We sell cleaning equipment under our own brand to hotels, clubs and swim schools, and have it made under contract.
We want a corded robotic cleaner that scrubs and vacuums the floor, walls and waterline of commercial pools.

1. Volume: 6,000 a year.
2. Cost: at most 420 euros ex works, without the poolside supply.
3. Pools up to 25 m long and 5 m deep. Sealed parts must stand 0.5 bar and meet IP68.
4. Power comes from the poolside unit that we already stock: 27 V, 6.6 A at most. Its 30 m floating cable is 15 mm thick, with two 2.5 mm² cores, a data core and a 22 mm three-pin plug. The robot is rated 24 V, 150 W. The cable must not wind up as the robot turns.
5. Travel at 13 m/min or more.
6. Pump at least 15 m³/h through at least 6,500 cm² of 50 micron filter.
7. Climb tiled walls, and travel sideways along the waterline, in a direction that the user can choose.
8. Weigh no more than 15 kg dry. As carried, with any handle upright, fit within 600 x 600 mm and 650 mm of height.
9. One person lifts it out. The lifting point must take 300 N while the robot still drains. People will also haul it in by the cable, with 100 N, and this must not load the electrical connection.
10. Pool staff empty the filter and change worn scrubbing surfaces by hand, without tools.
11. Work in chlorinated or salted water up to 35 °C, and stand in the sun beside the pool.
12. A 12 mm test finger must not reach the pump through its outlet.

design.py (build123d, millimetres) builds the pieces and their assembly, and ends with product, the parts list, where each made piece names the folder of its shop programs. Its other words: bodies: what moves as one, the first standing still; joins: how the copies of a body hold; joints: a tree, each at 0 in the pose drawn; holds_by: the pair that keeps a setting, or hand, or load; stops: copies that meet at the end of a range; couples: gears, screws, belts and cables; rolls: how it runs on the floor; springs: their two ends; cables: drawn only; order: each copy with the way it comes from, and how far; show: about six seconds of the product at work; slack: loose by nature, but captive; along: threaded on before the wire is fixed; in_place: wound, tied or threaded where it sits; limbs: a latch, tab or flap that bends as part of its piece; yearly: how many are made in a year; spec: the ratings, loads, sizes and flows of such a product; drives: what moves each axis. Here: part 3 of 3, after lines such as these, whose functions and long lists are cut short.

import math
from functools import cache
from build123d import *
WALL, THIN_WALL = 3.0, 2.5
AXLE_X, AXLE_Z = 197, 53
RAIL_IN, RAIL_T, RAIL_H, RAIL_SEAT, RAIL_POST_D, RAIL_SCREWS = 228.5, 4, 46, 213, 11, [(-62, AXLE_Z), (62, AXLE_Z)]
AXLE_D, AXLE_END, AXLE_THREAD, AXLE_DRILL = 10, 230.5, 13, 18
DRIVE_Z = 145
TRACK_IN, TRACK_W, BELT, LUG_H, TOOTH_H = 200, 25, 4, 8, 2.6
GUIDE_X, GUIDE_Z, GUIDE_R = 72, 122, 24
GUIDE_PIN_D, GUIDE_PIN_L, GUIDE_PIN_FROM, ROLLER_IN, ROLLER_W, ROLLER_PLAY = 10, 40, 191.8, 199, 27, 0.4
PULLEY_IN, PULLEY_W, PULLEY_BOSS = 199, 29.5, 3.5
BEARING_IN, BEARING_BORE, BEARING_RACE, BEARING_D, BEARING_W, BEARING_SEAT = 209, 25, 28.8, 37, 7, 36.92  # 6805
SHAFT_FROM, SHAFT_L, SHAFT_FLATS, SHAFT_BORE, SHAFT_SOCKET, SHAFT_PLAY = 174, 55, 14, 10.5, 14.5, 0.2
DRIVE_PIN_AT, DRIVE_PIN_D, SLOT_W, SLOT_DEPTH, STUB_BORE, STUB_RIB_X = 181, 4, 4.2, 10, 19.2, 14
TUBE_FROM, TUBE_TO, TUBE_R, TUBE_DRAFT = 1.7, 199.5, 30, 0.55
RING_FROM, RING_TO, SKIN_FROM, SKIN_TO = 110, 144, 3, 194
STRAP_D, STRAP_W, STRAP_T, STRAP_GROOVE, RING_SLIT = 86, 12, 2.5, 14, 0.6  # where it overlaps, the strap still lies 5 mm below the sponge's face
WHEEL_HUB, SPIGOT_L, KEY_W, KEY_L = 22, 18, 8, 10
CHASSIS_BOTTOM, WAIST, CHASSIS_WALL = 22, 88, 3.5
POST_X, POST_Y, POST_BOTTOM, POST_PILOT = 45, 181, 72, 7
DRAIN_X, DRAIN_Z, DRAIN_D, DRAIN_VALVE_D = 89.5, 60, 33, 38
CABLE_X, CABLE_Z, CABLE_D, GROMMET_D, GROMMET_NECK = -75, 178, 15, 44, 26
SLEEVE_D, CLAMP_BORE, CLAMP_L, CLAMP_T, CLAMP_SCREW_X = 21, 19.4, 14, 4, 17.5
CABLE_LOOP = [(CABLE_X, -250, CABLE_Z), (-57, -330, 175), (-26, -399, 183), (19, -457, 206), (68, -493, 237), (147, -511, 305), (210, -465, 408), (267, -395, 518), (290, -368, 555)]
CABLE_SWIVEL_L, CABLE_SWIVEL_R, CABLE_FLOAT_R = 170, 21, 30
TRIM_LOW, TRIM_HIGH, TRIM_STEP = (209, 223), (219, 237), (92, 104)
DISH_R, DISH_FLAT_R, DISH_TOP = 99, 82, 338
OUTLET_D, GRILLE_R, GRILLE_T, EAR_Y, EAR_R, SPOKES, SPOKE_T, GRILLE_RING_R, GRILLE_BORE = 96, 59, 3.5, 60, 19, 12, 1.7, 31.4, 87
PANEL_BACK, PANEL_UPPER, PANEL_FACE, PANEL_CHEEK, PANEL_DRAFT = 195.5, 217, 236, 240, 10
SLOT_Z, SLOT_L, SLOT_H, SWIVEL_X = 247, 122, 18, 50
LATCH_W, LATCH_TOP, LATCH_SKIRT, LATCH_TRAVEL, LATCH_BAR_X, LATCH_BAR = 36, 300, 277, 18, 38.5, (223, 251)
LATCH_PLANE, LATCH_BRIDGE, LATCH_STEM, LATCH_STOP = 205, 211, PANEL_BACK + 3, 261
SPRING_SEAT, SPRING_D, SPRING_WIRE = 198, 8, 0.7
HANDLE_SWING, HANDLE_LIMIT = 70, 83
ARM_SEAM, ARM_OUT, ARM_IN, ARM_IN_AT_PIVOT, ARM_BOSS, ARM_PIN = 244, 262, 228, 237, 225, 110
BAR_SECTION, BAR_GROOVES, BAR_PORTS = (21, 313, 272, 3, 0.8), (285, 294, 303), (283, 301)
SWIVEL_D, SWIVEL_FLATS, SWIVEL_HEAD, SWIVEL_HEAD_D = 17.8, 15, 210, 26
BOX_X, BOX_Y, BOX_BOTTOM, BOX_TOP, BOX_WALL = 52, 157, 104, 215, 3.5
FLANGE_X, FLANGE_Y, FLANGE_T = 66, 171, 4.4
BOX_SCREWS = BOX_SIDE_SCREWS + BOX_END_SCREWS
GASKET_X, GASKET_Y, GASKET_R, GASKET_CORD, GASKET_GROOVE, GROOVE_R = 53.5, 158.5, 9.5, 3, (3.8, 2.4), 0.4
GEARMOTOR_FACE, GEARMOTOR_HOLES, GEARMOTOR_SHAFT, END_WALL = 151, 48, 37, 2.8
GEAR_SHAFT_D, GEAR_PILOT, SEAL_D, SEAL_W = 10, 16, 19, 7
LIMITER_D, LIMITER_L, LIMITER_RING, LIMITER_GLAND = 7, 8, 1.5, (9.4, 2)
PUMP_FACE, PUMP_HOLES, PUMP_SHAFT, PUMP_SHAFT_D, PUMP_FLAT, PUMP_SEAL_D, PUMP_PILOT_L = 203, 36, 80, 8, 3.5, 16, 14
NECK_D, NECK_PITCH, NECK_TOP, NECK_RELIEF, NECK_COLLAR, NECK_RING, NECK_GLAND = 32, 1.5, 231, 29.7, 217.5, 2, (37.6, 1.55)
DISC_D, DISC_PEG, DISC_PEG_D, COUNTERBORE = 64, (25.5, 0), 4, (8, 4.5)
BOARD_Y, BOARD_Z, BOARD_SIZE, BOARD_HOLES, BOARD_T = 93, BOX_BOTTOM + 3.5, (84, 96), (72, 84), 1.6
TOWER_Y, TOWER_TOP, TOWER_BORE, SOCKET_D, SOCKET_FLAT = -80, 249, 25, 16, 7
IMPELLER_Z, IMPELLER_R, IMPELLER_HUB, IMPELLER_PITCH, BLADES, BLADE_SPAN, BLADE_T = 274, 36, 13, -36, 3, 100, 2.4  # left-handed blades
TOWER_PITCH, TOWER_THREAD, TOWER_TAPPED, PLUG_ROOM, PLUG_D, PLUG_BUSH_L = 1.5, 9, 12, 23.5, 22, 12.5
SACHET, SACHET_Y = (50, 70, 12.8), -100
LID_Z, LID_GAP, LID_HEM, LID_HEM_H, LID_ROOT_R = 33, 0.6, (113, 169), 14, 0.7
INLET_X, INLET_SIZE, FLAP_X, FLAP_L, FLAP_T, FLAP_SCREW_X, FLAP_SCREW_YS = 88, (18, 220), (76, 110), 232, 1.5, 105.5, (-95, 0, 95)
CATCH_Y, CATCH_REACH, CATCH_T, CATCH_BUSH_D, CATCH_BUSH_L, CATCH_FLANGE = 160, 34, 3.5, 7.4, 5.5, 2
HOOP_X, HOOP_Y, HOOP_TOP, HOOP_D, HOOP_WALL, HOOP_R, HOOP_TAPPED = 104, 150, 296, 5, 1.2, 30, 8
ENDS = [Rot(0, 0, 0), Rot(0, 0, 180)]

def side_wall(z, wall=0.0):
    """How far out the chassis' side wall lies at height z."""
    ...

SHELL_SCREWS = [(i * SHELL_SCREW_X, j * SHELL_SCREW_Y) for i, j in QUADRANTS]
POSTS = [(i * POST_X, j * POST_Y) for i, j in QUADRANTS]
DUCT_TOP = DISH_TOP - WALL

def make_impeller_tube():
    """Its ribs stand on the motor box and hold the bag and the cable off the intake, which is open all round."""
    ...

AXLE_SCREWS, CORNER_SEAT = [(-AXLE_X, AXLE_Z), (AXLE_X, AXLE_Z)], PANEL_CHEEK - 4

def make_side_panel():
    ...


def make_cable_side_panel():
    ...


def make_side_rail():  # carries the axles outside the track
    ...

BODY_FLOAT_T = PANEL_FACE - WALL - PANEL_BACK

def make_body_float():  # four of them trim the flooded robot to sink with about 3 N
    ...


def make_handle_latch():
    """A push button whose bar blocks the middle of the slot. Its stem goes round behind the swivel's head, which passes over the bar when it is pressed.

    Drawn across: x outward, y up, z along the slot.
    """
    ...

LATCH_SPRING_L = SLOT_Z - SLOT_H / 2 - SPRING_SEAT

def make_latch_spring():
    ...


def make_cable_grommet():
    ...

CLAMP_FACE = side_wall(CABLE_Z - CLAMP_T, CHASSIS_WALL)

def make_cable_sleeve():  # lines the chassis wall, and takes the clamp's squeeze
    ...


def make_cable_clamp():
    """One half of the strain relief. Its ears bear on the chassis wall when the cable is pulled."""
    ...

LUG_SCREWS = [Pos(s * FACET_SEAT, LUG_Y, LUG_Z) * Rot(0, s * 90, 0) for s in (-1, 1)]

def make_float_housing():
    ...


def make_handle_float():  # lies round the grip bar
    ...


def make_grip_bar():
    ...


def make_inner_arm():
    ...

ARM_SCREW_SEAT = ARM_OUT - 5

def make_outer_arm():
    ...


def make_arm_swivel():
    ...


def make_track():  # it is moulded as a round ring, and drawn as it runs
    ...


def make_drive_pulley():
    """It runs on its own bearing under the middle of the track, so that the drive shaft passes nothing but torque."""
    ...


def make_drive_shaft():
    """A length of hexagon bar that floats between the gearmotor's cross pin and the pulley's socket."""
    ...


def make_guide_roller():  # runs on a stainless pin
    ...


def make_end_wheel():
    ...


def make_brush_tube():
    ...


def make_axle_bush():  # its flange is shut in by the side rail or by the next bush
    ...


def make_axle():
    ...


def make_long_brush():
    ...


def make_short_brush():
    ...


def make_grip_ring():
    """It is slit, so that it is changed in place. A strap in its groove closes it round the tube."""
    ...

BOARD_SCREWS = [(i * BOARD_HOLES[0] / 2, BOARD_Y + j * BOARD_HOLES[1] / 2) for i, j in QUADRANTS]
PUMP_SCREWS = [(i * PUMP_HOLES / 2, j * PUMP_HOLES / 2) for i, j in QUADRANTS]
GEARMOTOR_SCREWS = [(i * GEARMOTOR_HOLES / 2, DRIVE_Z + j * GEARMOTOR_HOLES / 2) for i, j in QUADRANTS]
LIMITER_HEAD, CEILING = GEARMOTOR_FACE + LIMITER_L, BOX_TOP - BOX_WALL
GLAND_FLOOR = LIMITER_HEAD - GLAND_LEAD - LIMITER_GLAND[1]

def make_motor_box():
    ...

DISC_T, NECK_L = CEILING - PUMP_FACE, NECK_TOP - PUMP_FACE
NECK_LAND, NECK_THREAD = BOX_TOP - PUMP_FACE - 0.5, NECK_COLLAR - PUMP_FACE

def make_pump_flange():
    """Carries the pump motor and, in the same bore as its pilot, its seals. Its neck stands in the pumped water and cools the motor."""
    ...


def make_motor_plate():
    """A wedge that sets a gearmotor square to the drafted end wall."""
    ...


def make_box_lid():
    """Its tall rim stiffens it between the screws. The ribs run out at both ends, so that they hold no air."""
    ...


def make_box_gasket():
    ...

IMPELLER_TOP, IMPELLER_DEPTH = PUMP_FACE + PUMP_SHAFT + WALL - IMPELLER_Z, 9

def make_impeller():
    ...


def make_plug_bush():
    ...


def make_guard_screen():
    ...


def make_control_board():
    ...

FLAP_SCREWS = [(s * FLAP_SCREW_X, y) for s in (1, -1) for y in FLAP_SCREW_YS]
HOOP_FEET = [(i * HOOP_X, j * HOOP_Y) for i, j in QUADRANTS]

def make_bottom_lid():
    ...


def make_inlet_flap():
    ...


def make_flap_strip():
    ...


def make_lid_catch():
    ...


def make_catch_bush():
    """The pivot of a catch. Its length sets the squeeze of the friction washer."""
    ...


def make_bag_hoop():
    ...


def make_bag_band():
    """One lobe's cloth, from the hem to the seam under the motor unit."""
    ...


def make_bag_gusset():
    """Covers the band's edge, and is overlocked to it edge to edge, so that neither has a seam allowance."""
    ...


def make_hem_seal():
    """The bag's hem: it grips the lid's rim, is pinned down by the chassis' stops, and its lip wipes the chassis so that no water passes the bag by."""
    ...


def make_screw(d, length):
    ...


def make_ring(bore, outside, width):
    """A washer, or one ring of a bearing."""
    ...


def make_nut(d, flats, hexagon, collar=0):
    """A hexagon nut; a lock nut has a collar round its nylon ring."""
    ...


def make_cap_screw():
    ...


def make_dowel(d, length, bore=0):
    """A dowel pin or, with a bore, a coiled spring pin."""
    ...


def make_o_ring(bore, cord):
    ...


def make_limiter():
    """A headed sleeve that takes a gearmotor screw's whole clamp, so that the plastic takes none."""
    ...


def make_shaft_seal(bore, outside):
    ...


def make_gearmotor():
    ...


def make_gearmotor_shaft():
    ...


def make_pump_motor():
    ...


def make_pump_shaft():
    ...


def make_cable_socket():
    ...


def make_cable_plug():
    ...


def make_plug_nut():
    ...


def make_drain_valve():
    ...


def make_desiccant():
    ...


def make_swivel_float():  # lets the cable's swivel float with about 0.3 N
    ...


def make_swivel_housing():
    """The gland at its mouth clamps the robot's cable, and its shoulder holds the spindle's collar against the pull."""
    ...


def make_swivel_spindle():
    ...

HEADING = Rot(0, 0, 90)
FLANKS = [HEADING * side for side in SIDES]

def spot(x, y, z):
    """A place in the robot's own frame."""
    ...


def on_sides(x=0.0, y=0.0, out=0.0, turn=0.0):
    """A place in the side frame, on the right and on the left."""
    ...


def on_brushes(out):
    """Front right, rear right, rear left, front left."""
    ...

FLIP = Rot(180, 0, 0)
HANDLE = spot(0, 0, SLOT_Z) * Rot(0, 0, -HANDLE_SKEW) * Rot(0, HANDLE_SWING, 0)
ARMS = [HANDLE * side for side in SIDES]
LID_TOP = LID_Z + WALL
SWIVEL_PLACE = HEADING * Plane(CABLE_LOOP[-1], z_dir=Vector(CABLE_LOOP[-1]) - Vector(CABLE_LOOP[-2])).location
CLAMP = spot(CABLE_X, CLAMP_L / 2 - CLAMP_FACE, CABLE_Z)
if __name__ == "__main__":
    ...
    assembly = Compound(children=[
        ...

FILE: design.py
        spot(0, 0, DUCT_TOP) * make_impeller_tube(),  # Impeller tube-1
        *[spot(0, y, DISH_TOP + 2) * make_screw(4.2, 19) for y in (-EAR_Y, EAR_Y)],  # Grille screw
        *[spot(x, y, TRIM_LOW[1] - WALL) * FLIP * make_screw(4.2, 19) for x, y in SHELL_SCREWS],  # Shell screw
        *[at * make_drain_valve() for x in (-DRAIN_X, DRAIN_X) for at in on_sides(x, DRAIN_Z, side_wall(DRAIN_Z))],  # Drain valve
        FLANKS[0] * make_cable_side_panel(),  # Cable side panel-1
        FLANKS[1] * make_side_panel(),  # Side panel-1
        *[side * make_side_rail() for side in FLANKS],  # Side rail
        *[side * Pos(x, y, RAIL_SEAT + THIN_WALL) * make_screw(4.2, 19) for side in FLANKS for x, y in RAIL_SCREWS],  # Rail screw
        *[at * Rot(0, turn, 0) * make_body_float() for at in on_sides(out=PANEL_BACK + BODY_FLOAT_T / 2) for turn in (0, 180)],  # Body float
        *[side * Rot(0, -90, 0) * make_handle_latch() for side in FLANKS],  # Handle latch
        *[at * Rot(-90, 0, 0) * make_latch_spring() for at in on_sides(0, SPRING_SEAT, LATCH_PLANE)],  # Latch spring
        FLANKS[0] * Pos(CABLE_X, CABLE_Z, PANEL_FACE) * make_cable_grommet(),  # Cable grommet-1
        FLANKS[0] * Pos(CABLE_X, CABLE_Z, side_wall(CABLE_Z)) * make_cable_sleeve(),  # Cable sleeve-1
        *[CLAMP * turn * make_cable_clamp() for turn in (Rot(0, 0, 0), FLIP)],  # Cable clamp
        *[CLAMP * Pos(s * CLAMP_SCREW_X, 0, CLAMP_T) * make_screw(4, 16) for s in (-1, 1)],  # Clamp screw
        *[CLAMP * FLIP * Pos(s * CLAMP_SCREW_X, 0, CLAMP_T) * Rot(0, 0, 30) * make_nut(4, 7, 3.2, 1.8) for s in (-1, 1)],  # Clamp nut
        ARMS[0] * make_grip_bar(),  # Grip bar-1
        *[arm * make_float_housing() for arm in ARMS],  # Float housing
        *[arm * make_handle_float() for arm in ARMS],  # Handle float
        *[arm * make_inner_arm() for arm in ARMS],  # Inner arm
        *[arm * make_outer_arm() for arm in ARMS],  # Outer arm
        *[arm * Pos(0, 0, SWIVEL_HEAD) * make_arm_swivel() for arm in ARMS],  # Arm swivel
        *[arm * Pos(0, 0, ARM_SCREW_SEAT) * make_screw(4.2, 32) for arm in ARMS],  # Pivot screw
        *[arm * Pos(0, y, ARM_IN + THIN_WALL) * make_screw(4.2, 19) for arm in ARMS for y in BAR_PORTS],  # Bar screw
        *[arm * at * make_screw(3.5, 16) for arm in ARMS for at in LUG_SCREWS],  # Housing screw
        *[at * make_track() for at in on_sides(out=TRACK_IN)],  # Track
        *[at * make_drive_shaft() for at in on_sides(0, DRIVE_Z, SHAFT_FROM)],  # Drive shaft

        *[at * Rot(90, 0, 0) * make_dowel(DRIVE_PIN_D, SHAFT_FLATS, 2.5) for at in on_sides(0, DRIVE_Z + SHAFT_FLATS / 2, DRIVE_PIN_AT)],  # Drive pin
        *[at * make_drive_pulley() for at in on_sides(0, DRIVE_Z, PULLEY_IN)],  # Drive pulley
        *[at * make_ring(BEARING_BORE, BEARING_RACE, BEARING_W) for at in on_sides(0, DRIVE_Z, BEARING_IN)],  # Bearing inner ring
        *[at * make_ring(BEARING_RACE + 0.1, BEARING_D, BEARING_W) for at in on_sides(0, DRIVE_Z, BEARING_IN)],  # Bearing outer ring
        *[side * Pos(x, GUIDE_Z, GUIDE_PIN_FROM) * make_dowel(GUIDE_PIN_D, GUIDE_PIN_L) for side in FLANKS for x in (GUIDE_X, -GUIDE_X)],  # Guide pin
        *[side * Pos(x, GUIDE_Z, ROLLER_IN + ROLLER_PLAY) * make_guide_roller() for side in FLANKS for x in (GUIDE_X, -GUIDE_X)],  # Guide roller
        *[FLANKS[0] * Pos(x, AXLE_Z) * make_axle() for x in (AXLE_X, -AXLE_X)],  # Axle
        *[side * Pos(x, y, CORNER_SEAT) * make_screw(5, 16) for side in FLANKS for x, y in AXLE_SCREWS],  # Axle screw
        *[at * make_end_wheel() for at in on_brushes(TUBE_TO)],  # End wheel
        *[at * make_brush_tube() for at in on_brushes(TUBE_FROM)],  # Brush tube
        *[at * make_axle_bush() for at in on_brushes(TUBE_TO + WHEEL_HUB) + [at * FLIP for at in on_brushes(TUBE_FROM)]],  # Axle bush
        *[at * make_long_brush() for at in on_brushes(SKIN_FROM)],  # Long brush
        *[at * make_grip_ring() for at in on_brushes(RING_FROM)],  # Grip ring
        *[at * make_ring(STRAP_D, STRAP_D + 2 * STRAP_T, STRAP_W) for at in on_brushes((RING_FROM + RING_TO - STRAP_W) / 2)],  # Ring strap
        *[at * make_short_brush() for at in on_brushes(RING_TO)],  # Short brush
        HEADING * make_motor_box(),  # Motor box-1
        spot(0, 0, BOX_BOTTOM + GASKET_GROOVE[1] / 2) * make_box_gasket(),  # Box gasket-1
        spot(0, 0, BOX_BOTTOM) * make_box_lid(),  # Box lid-1
        *[spot(x, y, BOX_BOTTOM - BOX_WALL) * FLIP * make_screw(3.5, 16) for x, y in BOX_SCREWS],  # Box screw
        *[spot(x, y, BOX_BOTTOM + FLANGE_T) * make_screw(4.2, 19) for x, y in POSTS],  # Mounting screw
        *[at * make_motor_plate() for at in on_sides(0, DRIVE_Z, GEARMOTOR_FACE)],  # Motor plate
        *[at * make_gearmotor() for at in on_sides(0, DRIVE_Z, GEARMOTOR_FACE)],  # Gearmotor
        *[at * make_gearmotor_shaft() for at in on_sides(0, DRIVE_Z, GEARMOTOR_FACE)],  # Gearmotor shaft
        *[side * Pos(x, y, GLAND_FLOOR + LIMITER_GLAND[1] / 2) * make_o_ring(LIMITER_D, LIMITER_RING) for side in FLANKS for x, y in GEARMOTOR_SCREWS],  # Limiter ring
        *[side * Pos(x, y, GEARMOTOR_FACE) * make_limiter() for side in FLANKS for x, y in GEARMOTOR_SCREWS],  # Compression limiter
        *[side * Pos(x, y, LIMITER_HEAD + 1) * make_ring(4.1, 8.6, 1) for side in FLANKS for x, y in GEARMOTOR_SCREWS],  # Sealing washer
        *[side * Pos(x, y, LIMITER_HEAD + 2) * make_screw(4, 16) for side in FLANKS for x, y in GEARMOTOR_SCREWS],  # Gearmotor screw
        *[at * Pos(0, 0, k * SEAL_W) * make_shaft_seal(GEAR_SHAFT_D, SEAL_D) for at in on_sides(0, DRIVE_Z, BOX_Y) for k in (0, 1)],  # Shaft seal
        spot(0, 0, PUMP_FACE) * make_pump_motor(),  # Pump motor-1
        spot(0, 0, PUMP_FACE) * make_pump_shaft(),  # Pump shaft-1
        spot(0, 0, PUMP_FACE) * make_pump_flange(),  # Pump flange-1
        *[spot(x, y, CEILING - COUNTERBORE[1]) * make_cap_screw() for x, y in PUMP_SCREWS],  # Pump screw
        *[spot(0, 0, NECK_TOP - k * SEAL_W) * make_shaft_seal(PUMP_SHAFT_D, PUMP_SEAL_D) for k in (2, 1)],  # Pump seal
        spot(0, 0, CEILING + NECK_GLAND[1] / 2) * make_o_ring(NECK_D, NECK_RING),  # Flange ring-1
        spot(0, 0, NECK_COLLAR) * make_nut(NECK_D, 41, 7),  # Flange nut-1
        spot(0, 0, IMPELLER_Z) * make_impeller(),  # Impeller-1
        spot(0, 0, IMPELLER_Z + IMPELLER_TOP) * make_screw(4, 12),  # Impeller screw-1
        spot(0, BOARD_Y, BOARD_Z) * make_control_board(),  # Control board-1
        *[spot(x, y, BOARD_Z + BOARD_T) * make_screw(2.9, 9.5) for x, y in BOARD_SCREWS],  # Board screw
        spot(0, SACHET_Y, BOX_BOTTOM) * make_desiccant(),  # Desiccant-1
        spot(0, TOWER_Y, BOX_TOP) * make_cable_socket(),  # Cable socket-1
        spot(0, TOWER_Y, CEILING) * FLIP * make_nut(SOCKET_D, 24, 8),  # Socket nut-1
        spot(0, TOWER_Y, BOX_TOP + 4) * make_cable_plug(),  # Cable plug-1
        spot(0, TOWER_Y, BOX_TOP + 14) * make_plug_bush(),  # Plug bush-1
        spot(0, TOWER_Y, TOWER_TOP - 0.5) * make_plug_nut(),  # Plug nut-1
        HEADING * make_guard_screen(),  # Guard screen-1
        *[spot(x, y, POST_BOTTOM - THIN_WALL) * FLIP * make_screw(4.2, 19) for x, y in POSTS],  # Screen screw
        HEADING * make_bottom_lid(),  # Bottom lid-1
        *[spot(0, 0, LID_TOP) * end * make_inlet_flap() for end in ENDS],  # Inlet flap
        *[HEADING * end * Pos(FLAP_SCREW_X, 0, LID_TOP + FLAP_T) * make_flap_strip() for end in ENDS],  # Flap strip
        *[spot(x, y, LID_TOP + FLAP_T + WALL) * make_screw(3.5, 13) for x, y in FLAP_SCREWS],  # Flap screw
        *[HEADING * end * Pos(0, CATCH_Y, LID_Z) * make_lid_catch() for end in ENDS],  # Lid catch
        *[HEADING * end * Pos(0, CATCH_Y, LID_Z - CATCH_BUSH_L) * make_catch_bush() for end in ENDS],  # Catch bush
        *[HEADING * end * Pos(0, CATCH_Y, LID_Z - CATCH_BUSH_L) * make_ring(7.5, 12, 2.5) for end in ENDS],  # Friction washer
        *[HEADING * end * Pos(0, CATCH_Y, LID_Z - CATCH_BUSH_L - CATCH_FLANGE) * FLIP * make_screw(4.2, 19) for end in ENDS],  # Catch screw
        *[HEADING * end * Pos(HOOP_X, 0, LID_TOP) * make_bag_hoop() for end in ENDS],  # Bag hoop
        *[spot(x, y, LID_Z) * FLIP * make_screw(3, 8) for x, y in HOOP_FEET],  # Hoop screw
        *[side * make_bag_band() for side in FLANKS],  # Bag band
        *[at * make_bag_gusset() for at in on_sides(out=LID_HEM[1])],  # Bag gusset
        spot(0, 0, LID_TOP) * make_hem_seal(),  # Hem seal-1
        SWIVEL_PLACE * make_swivel_float(),  # Swivel float-1
        SWIVEL_PLACE * make_swivel_housing(),  # Swivel housing-1
        SWIVEL_PLACE * make_swivel_spindle(),  # Swivel spindle-1
    ])

YELLOW, BLACK, GREY, WHITE = "#f2a900 plastic", "black plastic", "#a9b0b5 plastic", "white plastic"
STAINLESS = {"material": "stainless steel 316", "finish": "stainless steel"}


def made(name, material, finish, **more):
    return {name: {"folder": name.lower().replace(" ", "_"), "material": material, "finish": finish, **more}}


def screws(size, *names):
    return {name: {"bought": size, **STAINLESS} for name in names}


def tapped(d, pitch, start, end, male=False):
    return {"male": male, "d": d, "pitch": pitch, "from": start, "to": end}


def copies(name, *numbers):
    return [f"{name}-{n}" for n in numbers]


def first(name, count):
    return copies(name, *range(1, count + 1))


GEARMOTOR = "geared DC motor 24 V 15 W, 75:1, 54 rpm, 2.6 N m, 10 mm shaft with cross hole, with Hall sensor"
PUMP_MOTOR = "brushless motor 24 V 90 W, 2800 rpm, hard-chromed shaft, with commutation, 4.5 A input limit, speed input and tacho"
CABLE_SWIVEL = "in-line cable swivel with three slip rings, IP68 30 V 15 A, for 100 N pull, with a clamping gland for each 15 mm cable and a foam collar"
PIECES = {
    **made("Chassis", "ASA", YELLOW), **made("Shell", "ASA", YELLOW), **made("Seam trim", "TPE", "black rubber"),
    **made("Left pad", "rubber EPDM", "black rubber"), **made("Right pad", "rubber EPDM", "black rubber"),
    **made("Outlet grille", "PP", BLACK), **made("Impeller tube", "ABS", BLACK),
    **made("Side rail", "PP-GF30", WHITE), **made("Side panel", "ASA", YELLOW), **made("Cable side panel", "ASA", YELLOW),
    **made("Body float", "foam", WHITE), **made("Handle float", "foam", WHITE),  # closed-cell EPP
    **made("Handle latch", "acetal (POM)", BLACK), **made("Latch spring", "stainless steel 304", "stainless steel"),
    **made("Cable grommet", "rubber EPDM", "black rubber"), **made("Cable sleeve", "rubber EPDM", "black rubber"), **made("Cable clamp", "PP-GF30", BLACK),
    **made("Grip bar", "ASA", YELLOW), **made("Float housing", "ASA", YELLOW),
    **made("Inner arm", "ASA", YELLOW), **made("Outer arm", "ASA", YELLOW), **made("Arm swivel", "acetal (POM)", YELLOW),
    **made("Track", "TPU", "#b9c0c4 plastic"), **made("Drive pulley", "acetal (POM)", WHITE),  # the track is 95 Shore A
    **made("Drive shaft", **STAINLESS), **made("Guide roller", "acetal (POM)", WHITE),
    **made("Axle", **STAINLESS, threads=[tapped(5, 0.8, [0, 0, s * AXLE_END], [0, 0, s * (AXLE_END - AXLE_THREAD)]) for s in (-1, 1)]),
    **made("End wheel", "PP", "#d5dadd plastic"), **made("Brush tube", "PP", GREY), **made("Axle bush", "acetal (POM)", WHITE),
    **made("Long brush", "TPE", GREY), **made("Short brush", "TPE", GREY),
    **made("Grip ring", "foam", "#eeeae0 plastic"),  # open-cell PVA, which floods and gives no lift
    **made("Motor box", "PP-GF30", BLACK, threads=[tapped(TOWER_BORE, TOWER_PITCH, [0, TOWER_Y, TOWER_TOP], [0, TOWER_Y, TOWER_TOP - TOWER_TAPPED])]),
    **made("Motor plate", "PP-GF30", BLACK), **made("Box lid", "PP-GF30", BLACK), **made("Box gasket", "rubber EPDM", "black rubber"),
    **made("Pump flange", "aluminium 6061-T6", "aluminium", threads=[tapped(NECK_D, NECK_PITCH, [0, 0, NECK_L], [0, 0, NECK_THREAD], True)]),  # hard anodised
    **made("Impeller", "PA6-GF30", "#e8d9a0 plastic"), **made("Control board", "FR4", "green"),
    **made("Plug bush", "rubber EPDM", "black rubber"), **made("Guard screen", "PP", WHITE),
    **made("Bottom lid", "ABS", "#dfe3e6 plastic"), **made("Inlet flap", "rubber EPDM", "black rubber"), **made("Flap strip", "ABS", WHITE),
    **made("Lid catch", "acetal (POM)", YELLOW), **made("Catch bush", "acetal (POM)", WHITE), **made("Hem seal", "rubber EPDM", "white rubber"),
    **made("Bag hoop", **STAINLESS, threads=[tapped(3, 0.5, [0, y, 0], [0, y, HOOP_TAPPED]) for y in (-HOOP_Y, HOOP_Y)]),
    **made("Bag band", "felt", "white felt"), **made("Bag gusset", "felt", "white felt"),  # polyester needle felt, 50 micron
    **screws("TAPPING 4.2x19", "Grille screw", "Mounting screw", "Screen screw", "Shell screw", "Bar screw", "Catch screw", "Rail screw"),
    **screws("TAPPING 4.2x32", "Pivot screw"),
    **screws("TAPPING 3.5x16", "Housing screw", "Box screw"), **screws("TAPPING 3.5x13", "Flap screw"),
    **screws("TAPPING 2.9x9.5", "Board screw"), **screws("ISO7045 M4x16", "Clamp screw"), **screws("ISO10511 M4", "Clamp nut"),
    # these screws are bought with a locking patch on the thread, which their names leave out
    **screws("ISO7045 M5x16", "Axle screw"), **screws("ISO7045 M4x16", "Gearmotor screw"), **screws("ISO7045 M4x12", "Impeller screw"),
    **screws("ISO7045 M3x8", "Hoop screw"), **screws("ISO4762 M4x10", "Pump screw"),
    **screws("ISO2338 10x40", "Guide pin"), "Drive pin": {"bought": "coiled spring pin ISO 8750 4 x 14", **STAINLESS, "grams": 0.8},
    **screws("ISO4035 M16x1.5", "Socket nut"), **screws("BEARING 6805", "Bearing inner ring", "Bearing outer ring"),  # stainless, with two seals
    "Friction washer": {"bought": "rubber washer 7.5 x 12 x 2.5", "material": "rubber EPDM", "finish": "black rubber", "grams": 0.2},
    "Ring strap": {"bought": "hook-and-loop strap 12 x 330, polyester", "material": "felt", "finish": "white felt", "grams": 2},
    "Sealing washer": {"bought": "bonded sealing washer M4, self-centring, 4.1 x 8.6 x 1", **STAINLESS, "grams": 0.3},
    "Compression limiter": {"bought": "headed compression limiter M4, 7 x 8", **STAINLESS, "grams": 2.3},
    "Limiter ring": {"bought": "ORING 7x1.5", "material": "rubber EPDM", "finish": "black rubber"},
    "Flange ring": {"bought": "ORING 32x2", "material": "rubber EPDM", "finish": "black rubber"},
    "Flange nut": {"bought": "cable gland lock nut M32x1.5", "material": "PA6-GF30", "finish": WHITE, "grams": 6,
                   "threads": [tapped(NECK_D, NECK_PITCH, [0, 0, 0], [0, 0, 7])]},
    # the seals stand in pairs, packed with silicone grease between their lips
    "Shaft seal": {"bought": "radial shaft seal 10 x 19 x 7, stainless spring", "material": "rubber FKM", "finish": "black rubber", "grams": 2.6},
    "Pump seal": {"bought": "radial shaft seal 8 x 16 x 7, short lip for 5 bar, stainless spring", "material": "rubber FKM", "finish": "black rubber", "grams": 2},
    "Gearmotor": {"bought": GEARMOTOR, "material": "steel", "finish": "aluminium", "grams": 900,
                  "threads": [tapped(4, 0.7, [x, z - DRIVE_Z, 0], [x, z - DRIVE_Z, -8]) for x, z in GEARMOTOR_SCREWS]},
    "Gearmotor shaft": {"bought": GEARMOTOR, **STAINLESS, "grams": 34},
    "Pump motor": {"bought": PUMP_MOTOR, "material": "steel", "finish": "dark grey paint", "grams": 1300,
                   "threads": [tapped(4, 0.7, [x, y, 0], [x, y, -8]) for x, y in PUMP_SCREWS]},
    "Pump shaft": {"bought": PUMP_MOTOR, **STAINLESS, "grams": 38, "threads": [tapped(4, 0.7, [0, 0, PUMP_SHAFT], [0, 0, PUMP_SHAFT - 12])]},
    "Plug nut": {"bought": "cable gland pressure screw M25x1.5, for 15 mm cable", "material": "PA6", "finish": WHITE, "grams": 5.6,
                 "threads": [tapped(TOWER_BORE, TOWER_PITCH, [0, 0, 0.5], [0, 0, -TOWER_THREAD], True)]},
    "Cable socket": {"bought": "three-pin panel socket M16, IP68 30 V 15 A", "material": "PA6", "finish": BLACK, "grams": 12,
                     "threads": [tapped(SOCKET_D, 1.5, [0, 0, 0], [0, 0, -15], True)]},
    "Cable plug": {"bought": "three-pin plug IP68 30 V 15 A, moulded on the floating cable", "material": "PA6", "finish": BLACK, "grams": 14},
    "Swivel float": {"bought": CABLE_SWIVEL, "material": "foam", "finish": WHITE, "grams": 17},
    "Swivel housing": {"bought": CABLE_SWIVEL, "material": "acetal (POM)", "finish": WHITE, "grams": 190},
    "Swivel spindle": {"bought": CABLE_SWIVEL, "material": "acetal (POM)", "finish": WHITE, "grams": 70},
    "Drain valve": {"bought": "umbrella valve 38", "material": "silicone", "finish": "black rubber", "grams": 2.4},
    "Desiccant": {"bought": "silica gel sachet 30 g", "material": "felt", "finish": "#c99a5b paint", "grams": 32},
}

SIDE_NAMES, OUTWARD = ("right", "left"), ([1, 0, 0], [-1, 0, 0])
CORNERS = [("front right", 1, -1), ("rear right", -1, -1), ("rear left", -1, 1), ("front left", 1, 1)]
UP, DOWN, FORWARD, ACROSS = [0, 0, 1], [0, 0, -1], [0, 1, 0], OUTWARD[1]
TRACK_Y = TRACK_IN + TRACK_W / 2


def point(x, y, z):
    """A point or direction of the robot's own frame, in the product's."""
    return [-y, x, z]


def sideways(side, out, z, x=0):
    return point(x, out * (2 * side - 1), z)


def way(place, direction=(0, 0, 1)):
    """A direction of a placed piece, in the product's frame."""
    return list((place * Pos(*direction)).position - place.position)


def put(names, direction=None, travel=0):
    return {"put": [names] if isinstance(names, str) else names, **({"from": direction, "travel": travel} if direction else {})}


def on_side(name, side, count=1):
    return copies(name, *range(side * count + 1, (side + 1) * count + 1))


def brush_pieces(n):
    return [f"{name}-{n}" for name in ("End wheel", "Brush tube", "Axle bush", "Long brush", "Grip ring", "Ring strap", "Short brush")] + [f"Axle bush-{n + 4}"]


def brush_steps(n):
    out, inward = OUTWARD[n > 2], OUTWARD[n < 3]
    return {"group": f"brush {n}", "steps": [
        put(f"Brush tube-{n}"), put(f"Axle bush-{n + 4}", inward, 20), put(f"End wheel-{n}", out, 25), put(f"Axle bush-{n}", out, 25),
        put(f"Short brush-{n}", inward, 200), put(f"Grip ring-{n}", inward, 150), put(f"Long brush-{n}", inward, 115)]}


def panel_steps(side, panel):
    inward = OUTWARD[1 - side]
    return [{"group": f"latch {side + 1}", "steps": [put(on_side("Handle latch", side)), put(on_side("Latch spring", side), DOWN, 30)]},
            {"group": f"panel {side + 1}", "steps": [
                put(panel), put(on_side("Body float", side, 2), inward, 45), put(f"@latch {side + 1}", inward, 30),
                put(on_side("Arm swivel", side), way(ARMS[side], (0, 0, -1)), 50)]},
            put(f"@panel {side + 1}", OUTWARD[side], 60), put(on_side("Axle screw", side, 2), OUTWARD[side], 25)]


def rail_steps(side):
    return [put(on_side("Side rail", side), OUTWARD[side], 30), put(on_side("Rail screw", side, 2), OUTWARD[side], 40)]


def arm_steps(side):
    out = way(ARMS[side])
    return [put(on_side("Inner arm", side), out, 30), put(on_side("Bar screw", side, 2), out, 40), put(on_side("Outer arm", side), out, 60),
            *[put(f"Housing screw-{2 * side + k + 1}", way(ARMS[side] * at), 40) for k, at in enumerate(LUG_SCREWS)]]


def cable(d, finish, points, start, end):
    """A cable through points, leaving the first along start and reaching the last along end."""
    legs = [(Vector(b) - Vector(a)).normalized() for a, b in zip(points, points[1:])]
    ways = [start, *[list((a + b).normalized()) for a, b in zip(legs, legs[1:])], end]
    return {"d": d, "finish": finish, "through": [["frame", point(*at), point(*direction)] for at, direction in zip(points, ways)]}


CABLE_BEND, CABLE_ARCH, BLUE = 46, 262, "#1f6fc4 rubber"
CABLE_RISE = (CABLE_X, CLAMP_L - CLAMP_FACE + CABLE_BEND)
CABLE_ACROSS = (Vector(*CABLE_RISE) - Vector(0, TOWER_Y)).normalized()
CABLE_INSIDE = [((0, TOWER_Y, BOX_TOP + 14), UP), ((0, TOWER_Y, CABLE_ARCH), UP),
                ((CABLE_X / 2, (TOWER_Y + CABLE_RISE[1]) / 2, CABLE_ARCH + math.dist(CABLE_RISE, (0, TOWER_Y)) / 2), CABLE_ACROSS),
                ((*CABLE_RISE, CABLE_ARCH), DOWN), ((*CABLE_RISE, CABLE_Z + CABLE_BEND), DOWN), ((CABLE_X, CLAMP_L - CLAMP_FACE, CABLE_Z), (0, -1, 0))]
FLOATING_CABLE = {"d": CABLE_D, "finish": BLUE, "through": [
    *[["frame", point(*at), point(*direction)] for at, direction in CABLE_INSIDE], *cable(CABLE_D, BLUE, CABLE_LOOP, (0, -1, 0), UP)["through"][:-1],
    *[["cable end", list((SWIVEL_PLACE * Pos(0, 0, z)).position), way(SWIVEL_PLACE)] for z in (0, 25)]]}
# the tail runs on 30 m to the poolside supply
CABLE_TAIL = {"d": CABLE_D, "finish": BLUE, "through": [["swivel", list((SWIVEL_PLACE * Pos(0, 0, CABLE_SWIVEL_L + z)).position), way(SWIVEL_PLACE)] for z in (-25, 40)]}
HEADERS = {"supply": (-35, BOARD_Y - 20), "left drive": (-35, BOARD_Y + 16), "pump": (35, BOARD_Y - 20), "right drive": (35, BOARD_Y + 16)}  # on the board
BOARD_FACE = BOARD_Z + BOARD_T

product = {
    "name": "Commercial robotic pool cleaner",
    "yearly": 6000,
    "pieces": PIECES,
    "bodies": {
        "frame": ["Chassis-1"],
        "handle": ["Grip bar-1", *[c for name in ("Float housing", "Handle float", "Inner arm", "Outer arm", "Arm swivel", "Pivot screw") for c in first(name, 2)],
                   *first("Bar screw", 4), *first("Housing screw", 4)],
        "impeller": ["Impeller-1", "Impeller screw-1", "Pump shaft-1"],
        "cable end": ["Swivel housing-1", "Swivel float-1"], "swivel": ["Swivel spindle-1"],
        **{f"{side} drive": [f"{name}-{k + 1}" for name in ("Drive pulley", "Drive shaft", "Drive pin", "Gearmotor shaft", "Bearing outer ring")] for k, side in enumerate(SIDE_NAMES)},
        **{f"{corner} brush": brush_pieces(k + 1) for k, (corner, _, _) in enumerate(CORNERS)},
        **{f"{corner} guide": [f"Guide roller-{k + 1}"] for k, (corner, _, _) in enumerate(CORNERS)},
        **{f"{side} latch": on_side("Handle latch", k) for k, side in enumerate(SIDE_NAMES)},
        **{f"{side} catch": on_side("Lid catch", 1 - k) for k, side in enumerate(SIDE_NAMES)},
    },
    "joins": [
        *[[c, "Shell-1", "snap"] for c in first("Left pad", 2) + first("Right pad", 2)],
        *[[c, "Chassis-1", "snap"] for c in first("Drain valve", 4)],
        ["Cable grommet-1", "Cable side panel-1", "snap"], ["Cable sleeve-1", "Chassis-1", "press"],
        *[[c, "Cable sleeve-1", "clamp"] for c in first("Cable clamp", 2)],
        *[[c, "Motor box-1", "press"] for c in first("Shaft seal", 4)], *[[c, "Pump flange-1", "press"] for c in first("Pump seal", 2)],
        *[[c, "Chassis-1", "press"] for c in first("Guide pin", 4)], *[[f"Drive pin-{n}", f"Gearmotor shaft-{n}", "press"] for n in (1, 2)],
        ["Cable side panel-1", "Chassis-1", "snap"], ["Side panel-1", "Chassis-1", "snap"],
        *[[f"Bearing outer ring-{n}", f"Drive pulley-{n}", "press"] for n in (1, 2)],
        *[[f"Body float-{n}", ("Cable side panel-1", "Side panel-1")[n > 2], "press"] for n in (1, 2, 3, 4)],
        *[[f"End wheel-{n}", f"Brush tube-{n}", "press"] for n in (1, 2, 3, 4)],  # four keys drive it, and the side rails shut it in
        *[[f"{name}-{n}", f"Brush tube-{n}", "press"] for name in ("Long brush", "Grip ring", "Short brush") for n in (1, 2, 3, 4)],  # skins stretched over its splines, rings strapped onto them
        *[[f"Ring strap-{n}", f"Grip ring-{n}", "press"] for n in (1, 2, 3, 4)],
        *[[f"Axle bush-{n + k}", f"{hub}-{n}", "press"] for k, hub in ((0, "End wheel"), (4, "Brush tube")) for n in (1, 2, 3, 4)],
        ["Bag band-1", "Bag band-2", "sew"], *[[c, band, "sew"] for c in first("Bag gusset", 2) + ["Hem seal-1"] for band in first("Bag band", 2)],
    ],
    "joints": [
        # Under water the floats hold the handle; dry, it falls to its stop. With both latches pressed its swivels also slide to the other ends
        # of their slots, which skews it the other way and reverses the waterline travel; that setting has no joint of its own
        {"name": "handle", "type": "hinge", "on": "frame", "moves": "handle", "at": [0, 0, SLOT_Z], "axis": way(ARMS[1]),
         "range": [-HANDLE_LIMIT - HANDLE_SWING, HANDLE_LIMIT - HANDLE_SWING], "holds_by": "posed"},
        {"name": "impeller", "type": "hinge", "on": "frame", "moves": "impeller", "at": [0, 0, IMPELLER_Z], "axis": UP},
        {"name": "cable end", "type": "ball", "on": "frame", "moves": "cable end", "at": list(SWIVEL_PLACE.position), "axis": way(SWIVEL_PLACE), "range": [-20, 20], "slack": True},
        {"name": "swivel", "type": "hinge", "on": "cable end", "moves": "swivel", "at": list(SWIVEL_PLACE.position), "axis": way(SWIVEL_PLACE)},
        *[{"name": name, "type": "hinge", "on": "frame", "moves": name, "at": at, "axis": ACROSS} for name, at in [
            *[(f"{side} drive", sideways(k, TRACK_Y, DRIVE_Z)) for k, side in enumerate(SIDE_NAMES)],
            *[(f"{corner} brush", point(i * AXLE_X, j * RING_FROM, AXLE_Z)) for corner, i, j in CORNERS],
            *[(f"{corner} guide", point(i * GUIDE_X, j * TRACK_Y, GUIDE_Z)) for corner, i, j in CORNERS]]],
        *[{"name": f"{side} latch", "type": "slide", "on": "frame", "moves": f"{side} latch", "at": sideways(k, LATCH_PLANE, LATCH_SKIRT), "axis": DOWN,
           "range": [0, LATCH_TRAVEL]} for k, side in enumerate(SIDE_NAMES)],
        *[{"name": f"{side} catch", "type": "hinge", "on": "frame", "moves": f"{side} catch", "at": sideways(k, CATCH_Y, LID_Z), "axis": UP,
           "holds_by": [f"Friction washer-{2 - k}", f"Lid catch-{2 - k}"]} for k, side in enumerate(SIDE_NAMES)],
    ],
    "stops": [
        {"joint": "handle", "at": HANDLE_LIMIT - HANDLE_SWING, "between": ["Inner arm-2", "Side panel-1"]},
        {"joint": "handle", "at": -HANDLE_LIMIT - HANDLE_SWING, "between": ["Inner arm-1", "Cable side panel-1"]},
        *[{"joint": f"{side} latch", "at": at, "between": [f"Handle latch-{k + 1}", panel]}
          for k, (side, panel) in enumerate(zip(SIDE_NAMES, ("Cable side panel-1", "Side panel-1"))) for at in (0, LATCH_TRAVEL)],
    ],
    "couples": [
        *[{"follows": f"{corner} brush", "drive": f"{SIDE_NAMES[k // 2]} drive", "between": [f"End wheel-{k + 1}", f"Drive pulley-{k // 2 + 1}"], "belt": f"Track-{k // 2 + 1}"}
          for k, (corner, _, _) in enumerate(CORNERS)],
        *[{"follows": f"{corner} guide", "drive": f"{SIDE_NAMES[k // 2]} drive", "between": [f"Guide roller-{k + 1}", f"Drive pulley-{k // 2 + 1}"], "belt": f"Track-{k // 2 + 1}", "crossed": True}
          for k, (corner, _, _) in enumerate(CORNERS)],
    ],
    "drives": [
        *[{"joint": f"{side} drive", "by": [f"Gearmotor-{k + 1}", f"Gearmotor shaft-{k + 1}"], "rated": 2.6, "peak": 6, "speed": 324} for k, side in enumerate(SIDE_NAMES)],
        {"joint": "impeller", "by": ["Pump motor-1", "Pump shaft-1"], "rated": 0.3, "peak": 0.45, "speed": 16800},
    ],
    "rolls": {"along": FORWARD, "wheels": [[f"{corner} brush", f"Grip ring-{k + 1}"] for k, (corner, _, _) in enumerate(CORNERS)], "driven_by": "front right brush"},
    "limbs": [{"name": f"{end} flap", "of": f"Inlet flap-{k + 1}", "box": [[FLAP_X[0] - 1, -FLAP_L, -1], [FLAP_SCREW_X - 6.5, FLAP_L, FLAP_T + 1]],
               "at": point((1 - 2 * k) * (FLAP_SCREW_X - 6.5), 0, LID_TOP + FLAP_T / 2), "axis": OUTWARD[1 - k], "range": [0, 60]} for k, end in enumerate(("front", "rear"))],
    "springs": [{"copy": f"Latch spring-{k + 1}", "from": ["frame", sideways(k, LATCH_PLANE, SPRING_SEAT)],
                 "to": [f"{side} latch", sideways(k, LATCH_PLANE, SPRING_SEAT + LATCH_SPRING_L)]} for k, side in enumerate(SIDE_NAMES)],
    # Supply: the double-insulated poolside unit (27 V, 180 W; its button is the stop and cuts all drives) gives 6.6 A at most, of which 30 m of floating cable
    # (2 x 2.5 mm2 and a data core) leave 24 V. They pass swivel, plug and socket (15 A) to the board's header J1, its 10 A fuse and a shunt that measures the whole draw.
    # Behind a 0.5 A fuse the board makes 3.3 V, 0.3 A for logic and sensors. Gyroscope and tilt sensor are on the board.
    # Right and left gearmotor: a 3 A fuse and a DRV8871 bridge each (1 A rated, limited to 2.4 A) and a Hall speed sensor, on five-core leads from J4 (six-way) and J3 (five-way).
    # Pump motor: 2.2 A with a clean bag, 2.9 A with a full one, 4.5 A at most, also at the peak torque of its start. It has a MOSFET, a shunt that senses
    # a full bag, air or a short, and a four-core lead with its tacho and speed input from J2.
    # Together they take 5 A at most in steady running, and 6.4 A with one track at its limit. Above 6.4 A the controller slows the pump, so both tracks keep their peak.
    # Heat: the pump motor's 13 W leave through its flange into the pumped water, 8 K warmer than that; gearmotors and board give 21 W at most to the box's walls.
    # The controller's own temperature sensor stops all three at 75 C.
    "cables": [  # the four leads in the box are long enough to be plugged in with the lid lying beside it
        FLOATING_CABLE, CABLE_TAIL,
        cable(4.5, "red rubber", [(0, TOWER_Y, BOX_TOP - 15), (-5, -70, 182), (-31, -32, 186), (-42, 1, 190), (-33, 31, 193), (-10, 102, 201), (-13, 127, 200), (-25, 135, 188),
                                  (-39, 120, 169), (-38, 95, 139), (*HEADERS["supply"], BOARD_FACE)], DOWN, DOWN),
        cable(3.5, "black rubber", [(0, 48, DRIVE_Z + 19), (1, 54, 179), (6, 76, 189), (3, 115, 188), (-25, 124, 167), (-39, 114, 146), (*HEADERS["left drive"], BOARD_FACE)], UP, DOWN),
        cable(3.5, "black rubber", [(19, -50, DRIVE_Z), (38, -41, 147), (45, -10, 154), (34, 49, 160), (42, 86, 178), (42, 112, 176), (38, 125, 157), (*HEADERS["right drive"], BOARD_FACE)], [1, 0, 0], DOWN),
        cable(4, "red rubber", [(20, 32.3, 190), (31, 61, 197), (28, 104, 207), (26, 121, 194), (26, 122, 172), (36, 82, 133), (*HEADERS["pump"], BOARD_FACE)], [0.5, 0.86, 0], DOWN),
    ],
    "order": [
        put("Chassis-1"),
        put(copies("Drain valve", 1, 3), OUTWARD[0], 45), put(copies("Drain valve", 2, 4), OUTWARD[1], 45),
        *[put(on_side("Guide pin", k, 2), OUTWARD[k], 15) for k in (0, 1)],
        {"group": "motor unit", "steps": [
            put("Motor box-1"),
            *[put(f"Shaft seal-{n + 1}", OUTWARD[n // 2], 35) for n in range(4)],
            put("Cable socket-1", UP, 50), put("Socket nut-1", DOWN, 110),
            *[step for k in (0, 1) for step in (
                put(on_side("Limiter ring", k, 4), OUTWARD[k], 35), put(on_side("Compression limiter", k, 4), OUTWARD[k], 35),
                {"group": f"gearmotor {k + 1}", "steps": [put([f"Gearmotor-{k + 1}", f"Gearmotor shaft-{k + 1}"]), put(on_side("Motor plate", k), OUTWARD[k], 45)]},
                {"put": [f"@gearmotor {k + 1}"], "path": [sideways(k, -GEARMOTOR_SHAFT - 2, 0), [0, 0, -90]]},
                put(on_side("Sealing washer", k, 4), OUTWARD[k], 35), put(on_side("Gearmotor screw", k, 4), OUTWARD[k], 45))],
            put(first("Drive pin", 2), UP, 25),
            {"group": "pump", "steps": [
                put(["Pump motor-1", "Pump shaft-1"]), put("Pump flange-1", UP, 85), put(first("Pump screw", 4), UP, 20),
                put("Pump seal-1", UP, 70), put("Pump seal-2", UP, 65), put("Flange ring-1", UP, 75)]},
            put("@pump", DOWN, 185), put("Flange nut-1", UP, 70),
            {"group": "box lid", "steps": [put("Box lid-1"), put("Desiccant-1", UP, 10), put("Control board-1", UP, 20), put(first("Board screw", 4), UP, 20)]},
            put("Box gasket-1", DOWN, 10), put("@box lid", DOWN, 25), put(first("Box screw", len(BOX_SCREWS)), DOWN, 30),
            put("Impeller-1", UP, 25), put("Impeller screw-1", UP, 20)]},
        put("@motor unit", UP, 140), put(first("Mounting screw", 4), UP, 140),
        *[put(on_side("Drive shaft", k), OUTWARD[k], 65) for k in (0, 1)],
        # the robot's length of cable has the plug at one end and nothing wider than itself at the other; bush and nut go on from there,
        # and that end is threaded outward through sleeve, float, panel and grommet as these are fitted. It is wired into the swivel last
        put("Cable plug-1", UP, 45), put("Plug bush-1", UP, 25), put("Plug nut-1", UP, 15), put("Cable sleeve-1", OUTWARD[0], 25),
        {"put": ["Cable clamp-2"], "path": [sideways(1, 20, 0), [0, 0, 80]]}, put("Cable clamp-1", UP, 60), put(first("Clamp screw", 2), UP, 60), put(first("Clamp nut", 2), DOWN, 15),
        put("Seam trim-1", UP, 90),
        {"group": "top", "steps": [
            put("Shell-1"), put(first("Left pad", 2) + first("Right pad", 2), UP, 15), put("Outlet grille-1", UP, 10),
            put("Impeller tube-1", DOWN, 130), put(first("Grille screw", 2), UP, 25)]},
        put("@top", UP, 110), put(first("Shell screw", 4), DOWN, 100),
        *[brush_steps(n) for n in (1, 2, 3, 4)],
        # with the robot lying on its left side, the rollers stand in the left rail until the right one shuts them in
        *rail_steps(1),
        *[step for n, right, left, end in ((1, 1, 4, 1), (2, 2, 3, -1)) for step in (
            {"group": f"roller {n}", "steps": [put(f"Axle-{n}"), put(f"@brush {right}", OUTWARD[0], 235), put(f"@brush {left}", OUTWARD[1], 235)]},
            {"put": [f"@roller {n}"], "path": [sideways(0, 16, 0), point(end * 110, 0, 0)]})],
        *rail_steps(0),
        {"put": first("Ring strap", 4), "in_place": "opened"},
        *[step for k in (0, 1) for step in (
            {"group": f"pulley {k + 1}", "steps": [put(on_side("Drive pulley", k)), put(on_side("Bearing outer ring", k) + on_side("Bearing inner ring", k), OUTWARD[1 - k], 20)]},
            put(f"@pulley {k + 1}", OUTWARD[k], 40), {"put": on_side("Track", k), "in_place": "opened"}, put(on_side("Guide roller", k, 2), OUTWARD[k], 40))],
        *panel_steps(0, "Cable side panel-1"), *panel_steps(1, "Side panel-1"), put("Cable grommet-1", OUTWARD[0], 15),
        {"group": "grip", "steps": [
            put("Grip bar-1"), *[put(on_side(name, k), way(ARMS[k]), 170) for k in (0, 1) for name in ("Float housing", "Handle float")], *arm_steps(0)]},
        {"put": ["@grip"], "path": [way(ARMS[0], (0, 0, 18)), way(ARMS[0], (0, 350, 0))]}, put("Pivot screw-1", way(ARMS[0]), 40),
        *arm_steps(1), put("Pivot screw-2", way(ARMS[1]), 40),
        put("Guard screen-1", DOWN, 85), put(first("Screen screw", 4), DOWN, 70),

        # The bag is sewn first and drawn over the hoops; it goes in with the lid, folding past the waist, and the lid has its catches on, turned open
        *[{"put": [band], "in_place": "opened"} for band in first("Bag band", 2)], {"put": first("Bag gusset", 2), "in_place": "opened"}, {"put": ["Hem seal-1"], "in_place": "opened"},
        {"group": "lid", "steps": [
            put("Bottom lid-1"), put(first("Inlet flap", 2), UP, 25), put(first("Flap strip", 2), UP, 25), put(first("Flap screw", 6), UP, 30), put(first("Bag hoop", 2), UP, 25),
            put(first("Hoop screw", 4), DOWN, 20)]},
        put("@lid", DOWN, 290),
        *[{"put": [f"Lid catch-{k + 1}"], "path": [sideways(k, 8, 0), [0, 0, -20]]} for k in (0, 1)],
        put(first("Friction washer", 2), DOWN, 15), put(first("Catch bush", 2), DOWN, 20), put(first("Catch screw", 2), DOWN, 30),
        {"put": ["Swivel float-1", "Swivel housing-1", "Swivel spindle-1"], "from": way(SWIVEL_PLACE), "travel": 20},
    ],
    "show": [
        {"move": {"handle": -HANDLE_SWING, "impeller": 720, "front flap": 45, "rear flap": 45}, "seconds": 1.5},
        {"move": {"right drive": 450, "left drive": 450, "impeller": 2880, "swivel": 180}, "seconds": 2, "steady": True},
        {"move": {"right drive": 0, "left drive": 0, "impeller": 5040, "swivel": 0, "handle": -2 * HANDLE_SWING}, "seconds": 2, "steady": True},
        {"move": {"handle": 0, "impeller": 5760, "front flap": 0, "rear flap": 0}, "seconds": 1.5},
    ],
    "spec": {
        "grams": 13600, "volts": 24, "watts": 150, "ip": 68,
        "flows": [{"of": "water", "bar": 0.05, "in": point(INLET_X, 0, CHASSIS_BOTTOM), "out": point(38, 10, DISH_TOP), "bore": 10}],
        "loads": [{"on": "Grip bar-1", "newtons": 300, "way": way(HANDLE)},  # lifted out while it still drains
                  {"in": "Motor box-1", "bar": 0.5}],  # its leak test, and 5 m of water
    },
}
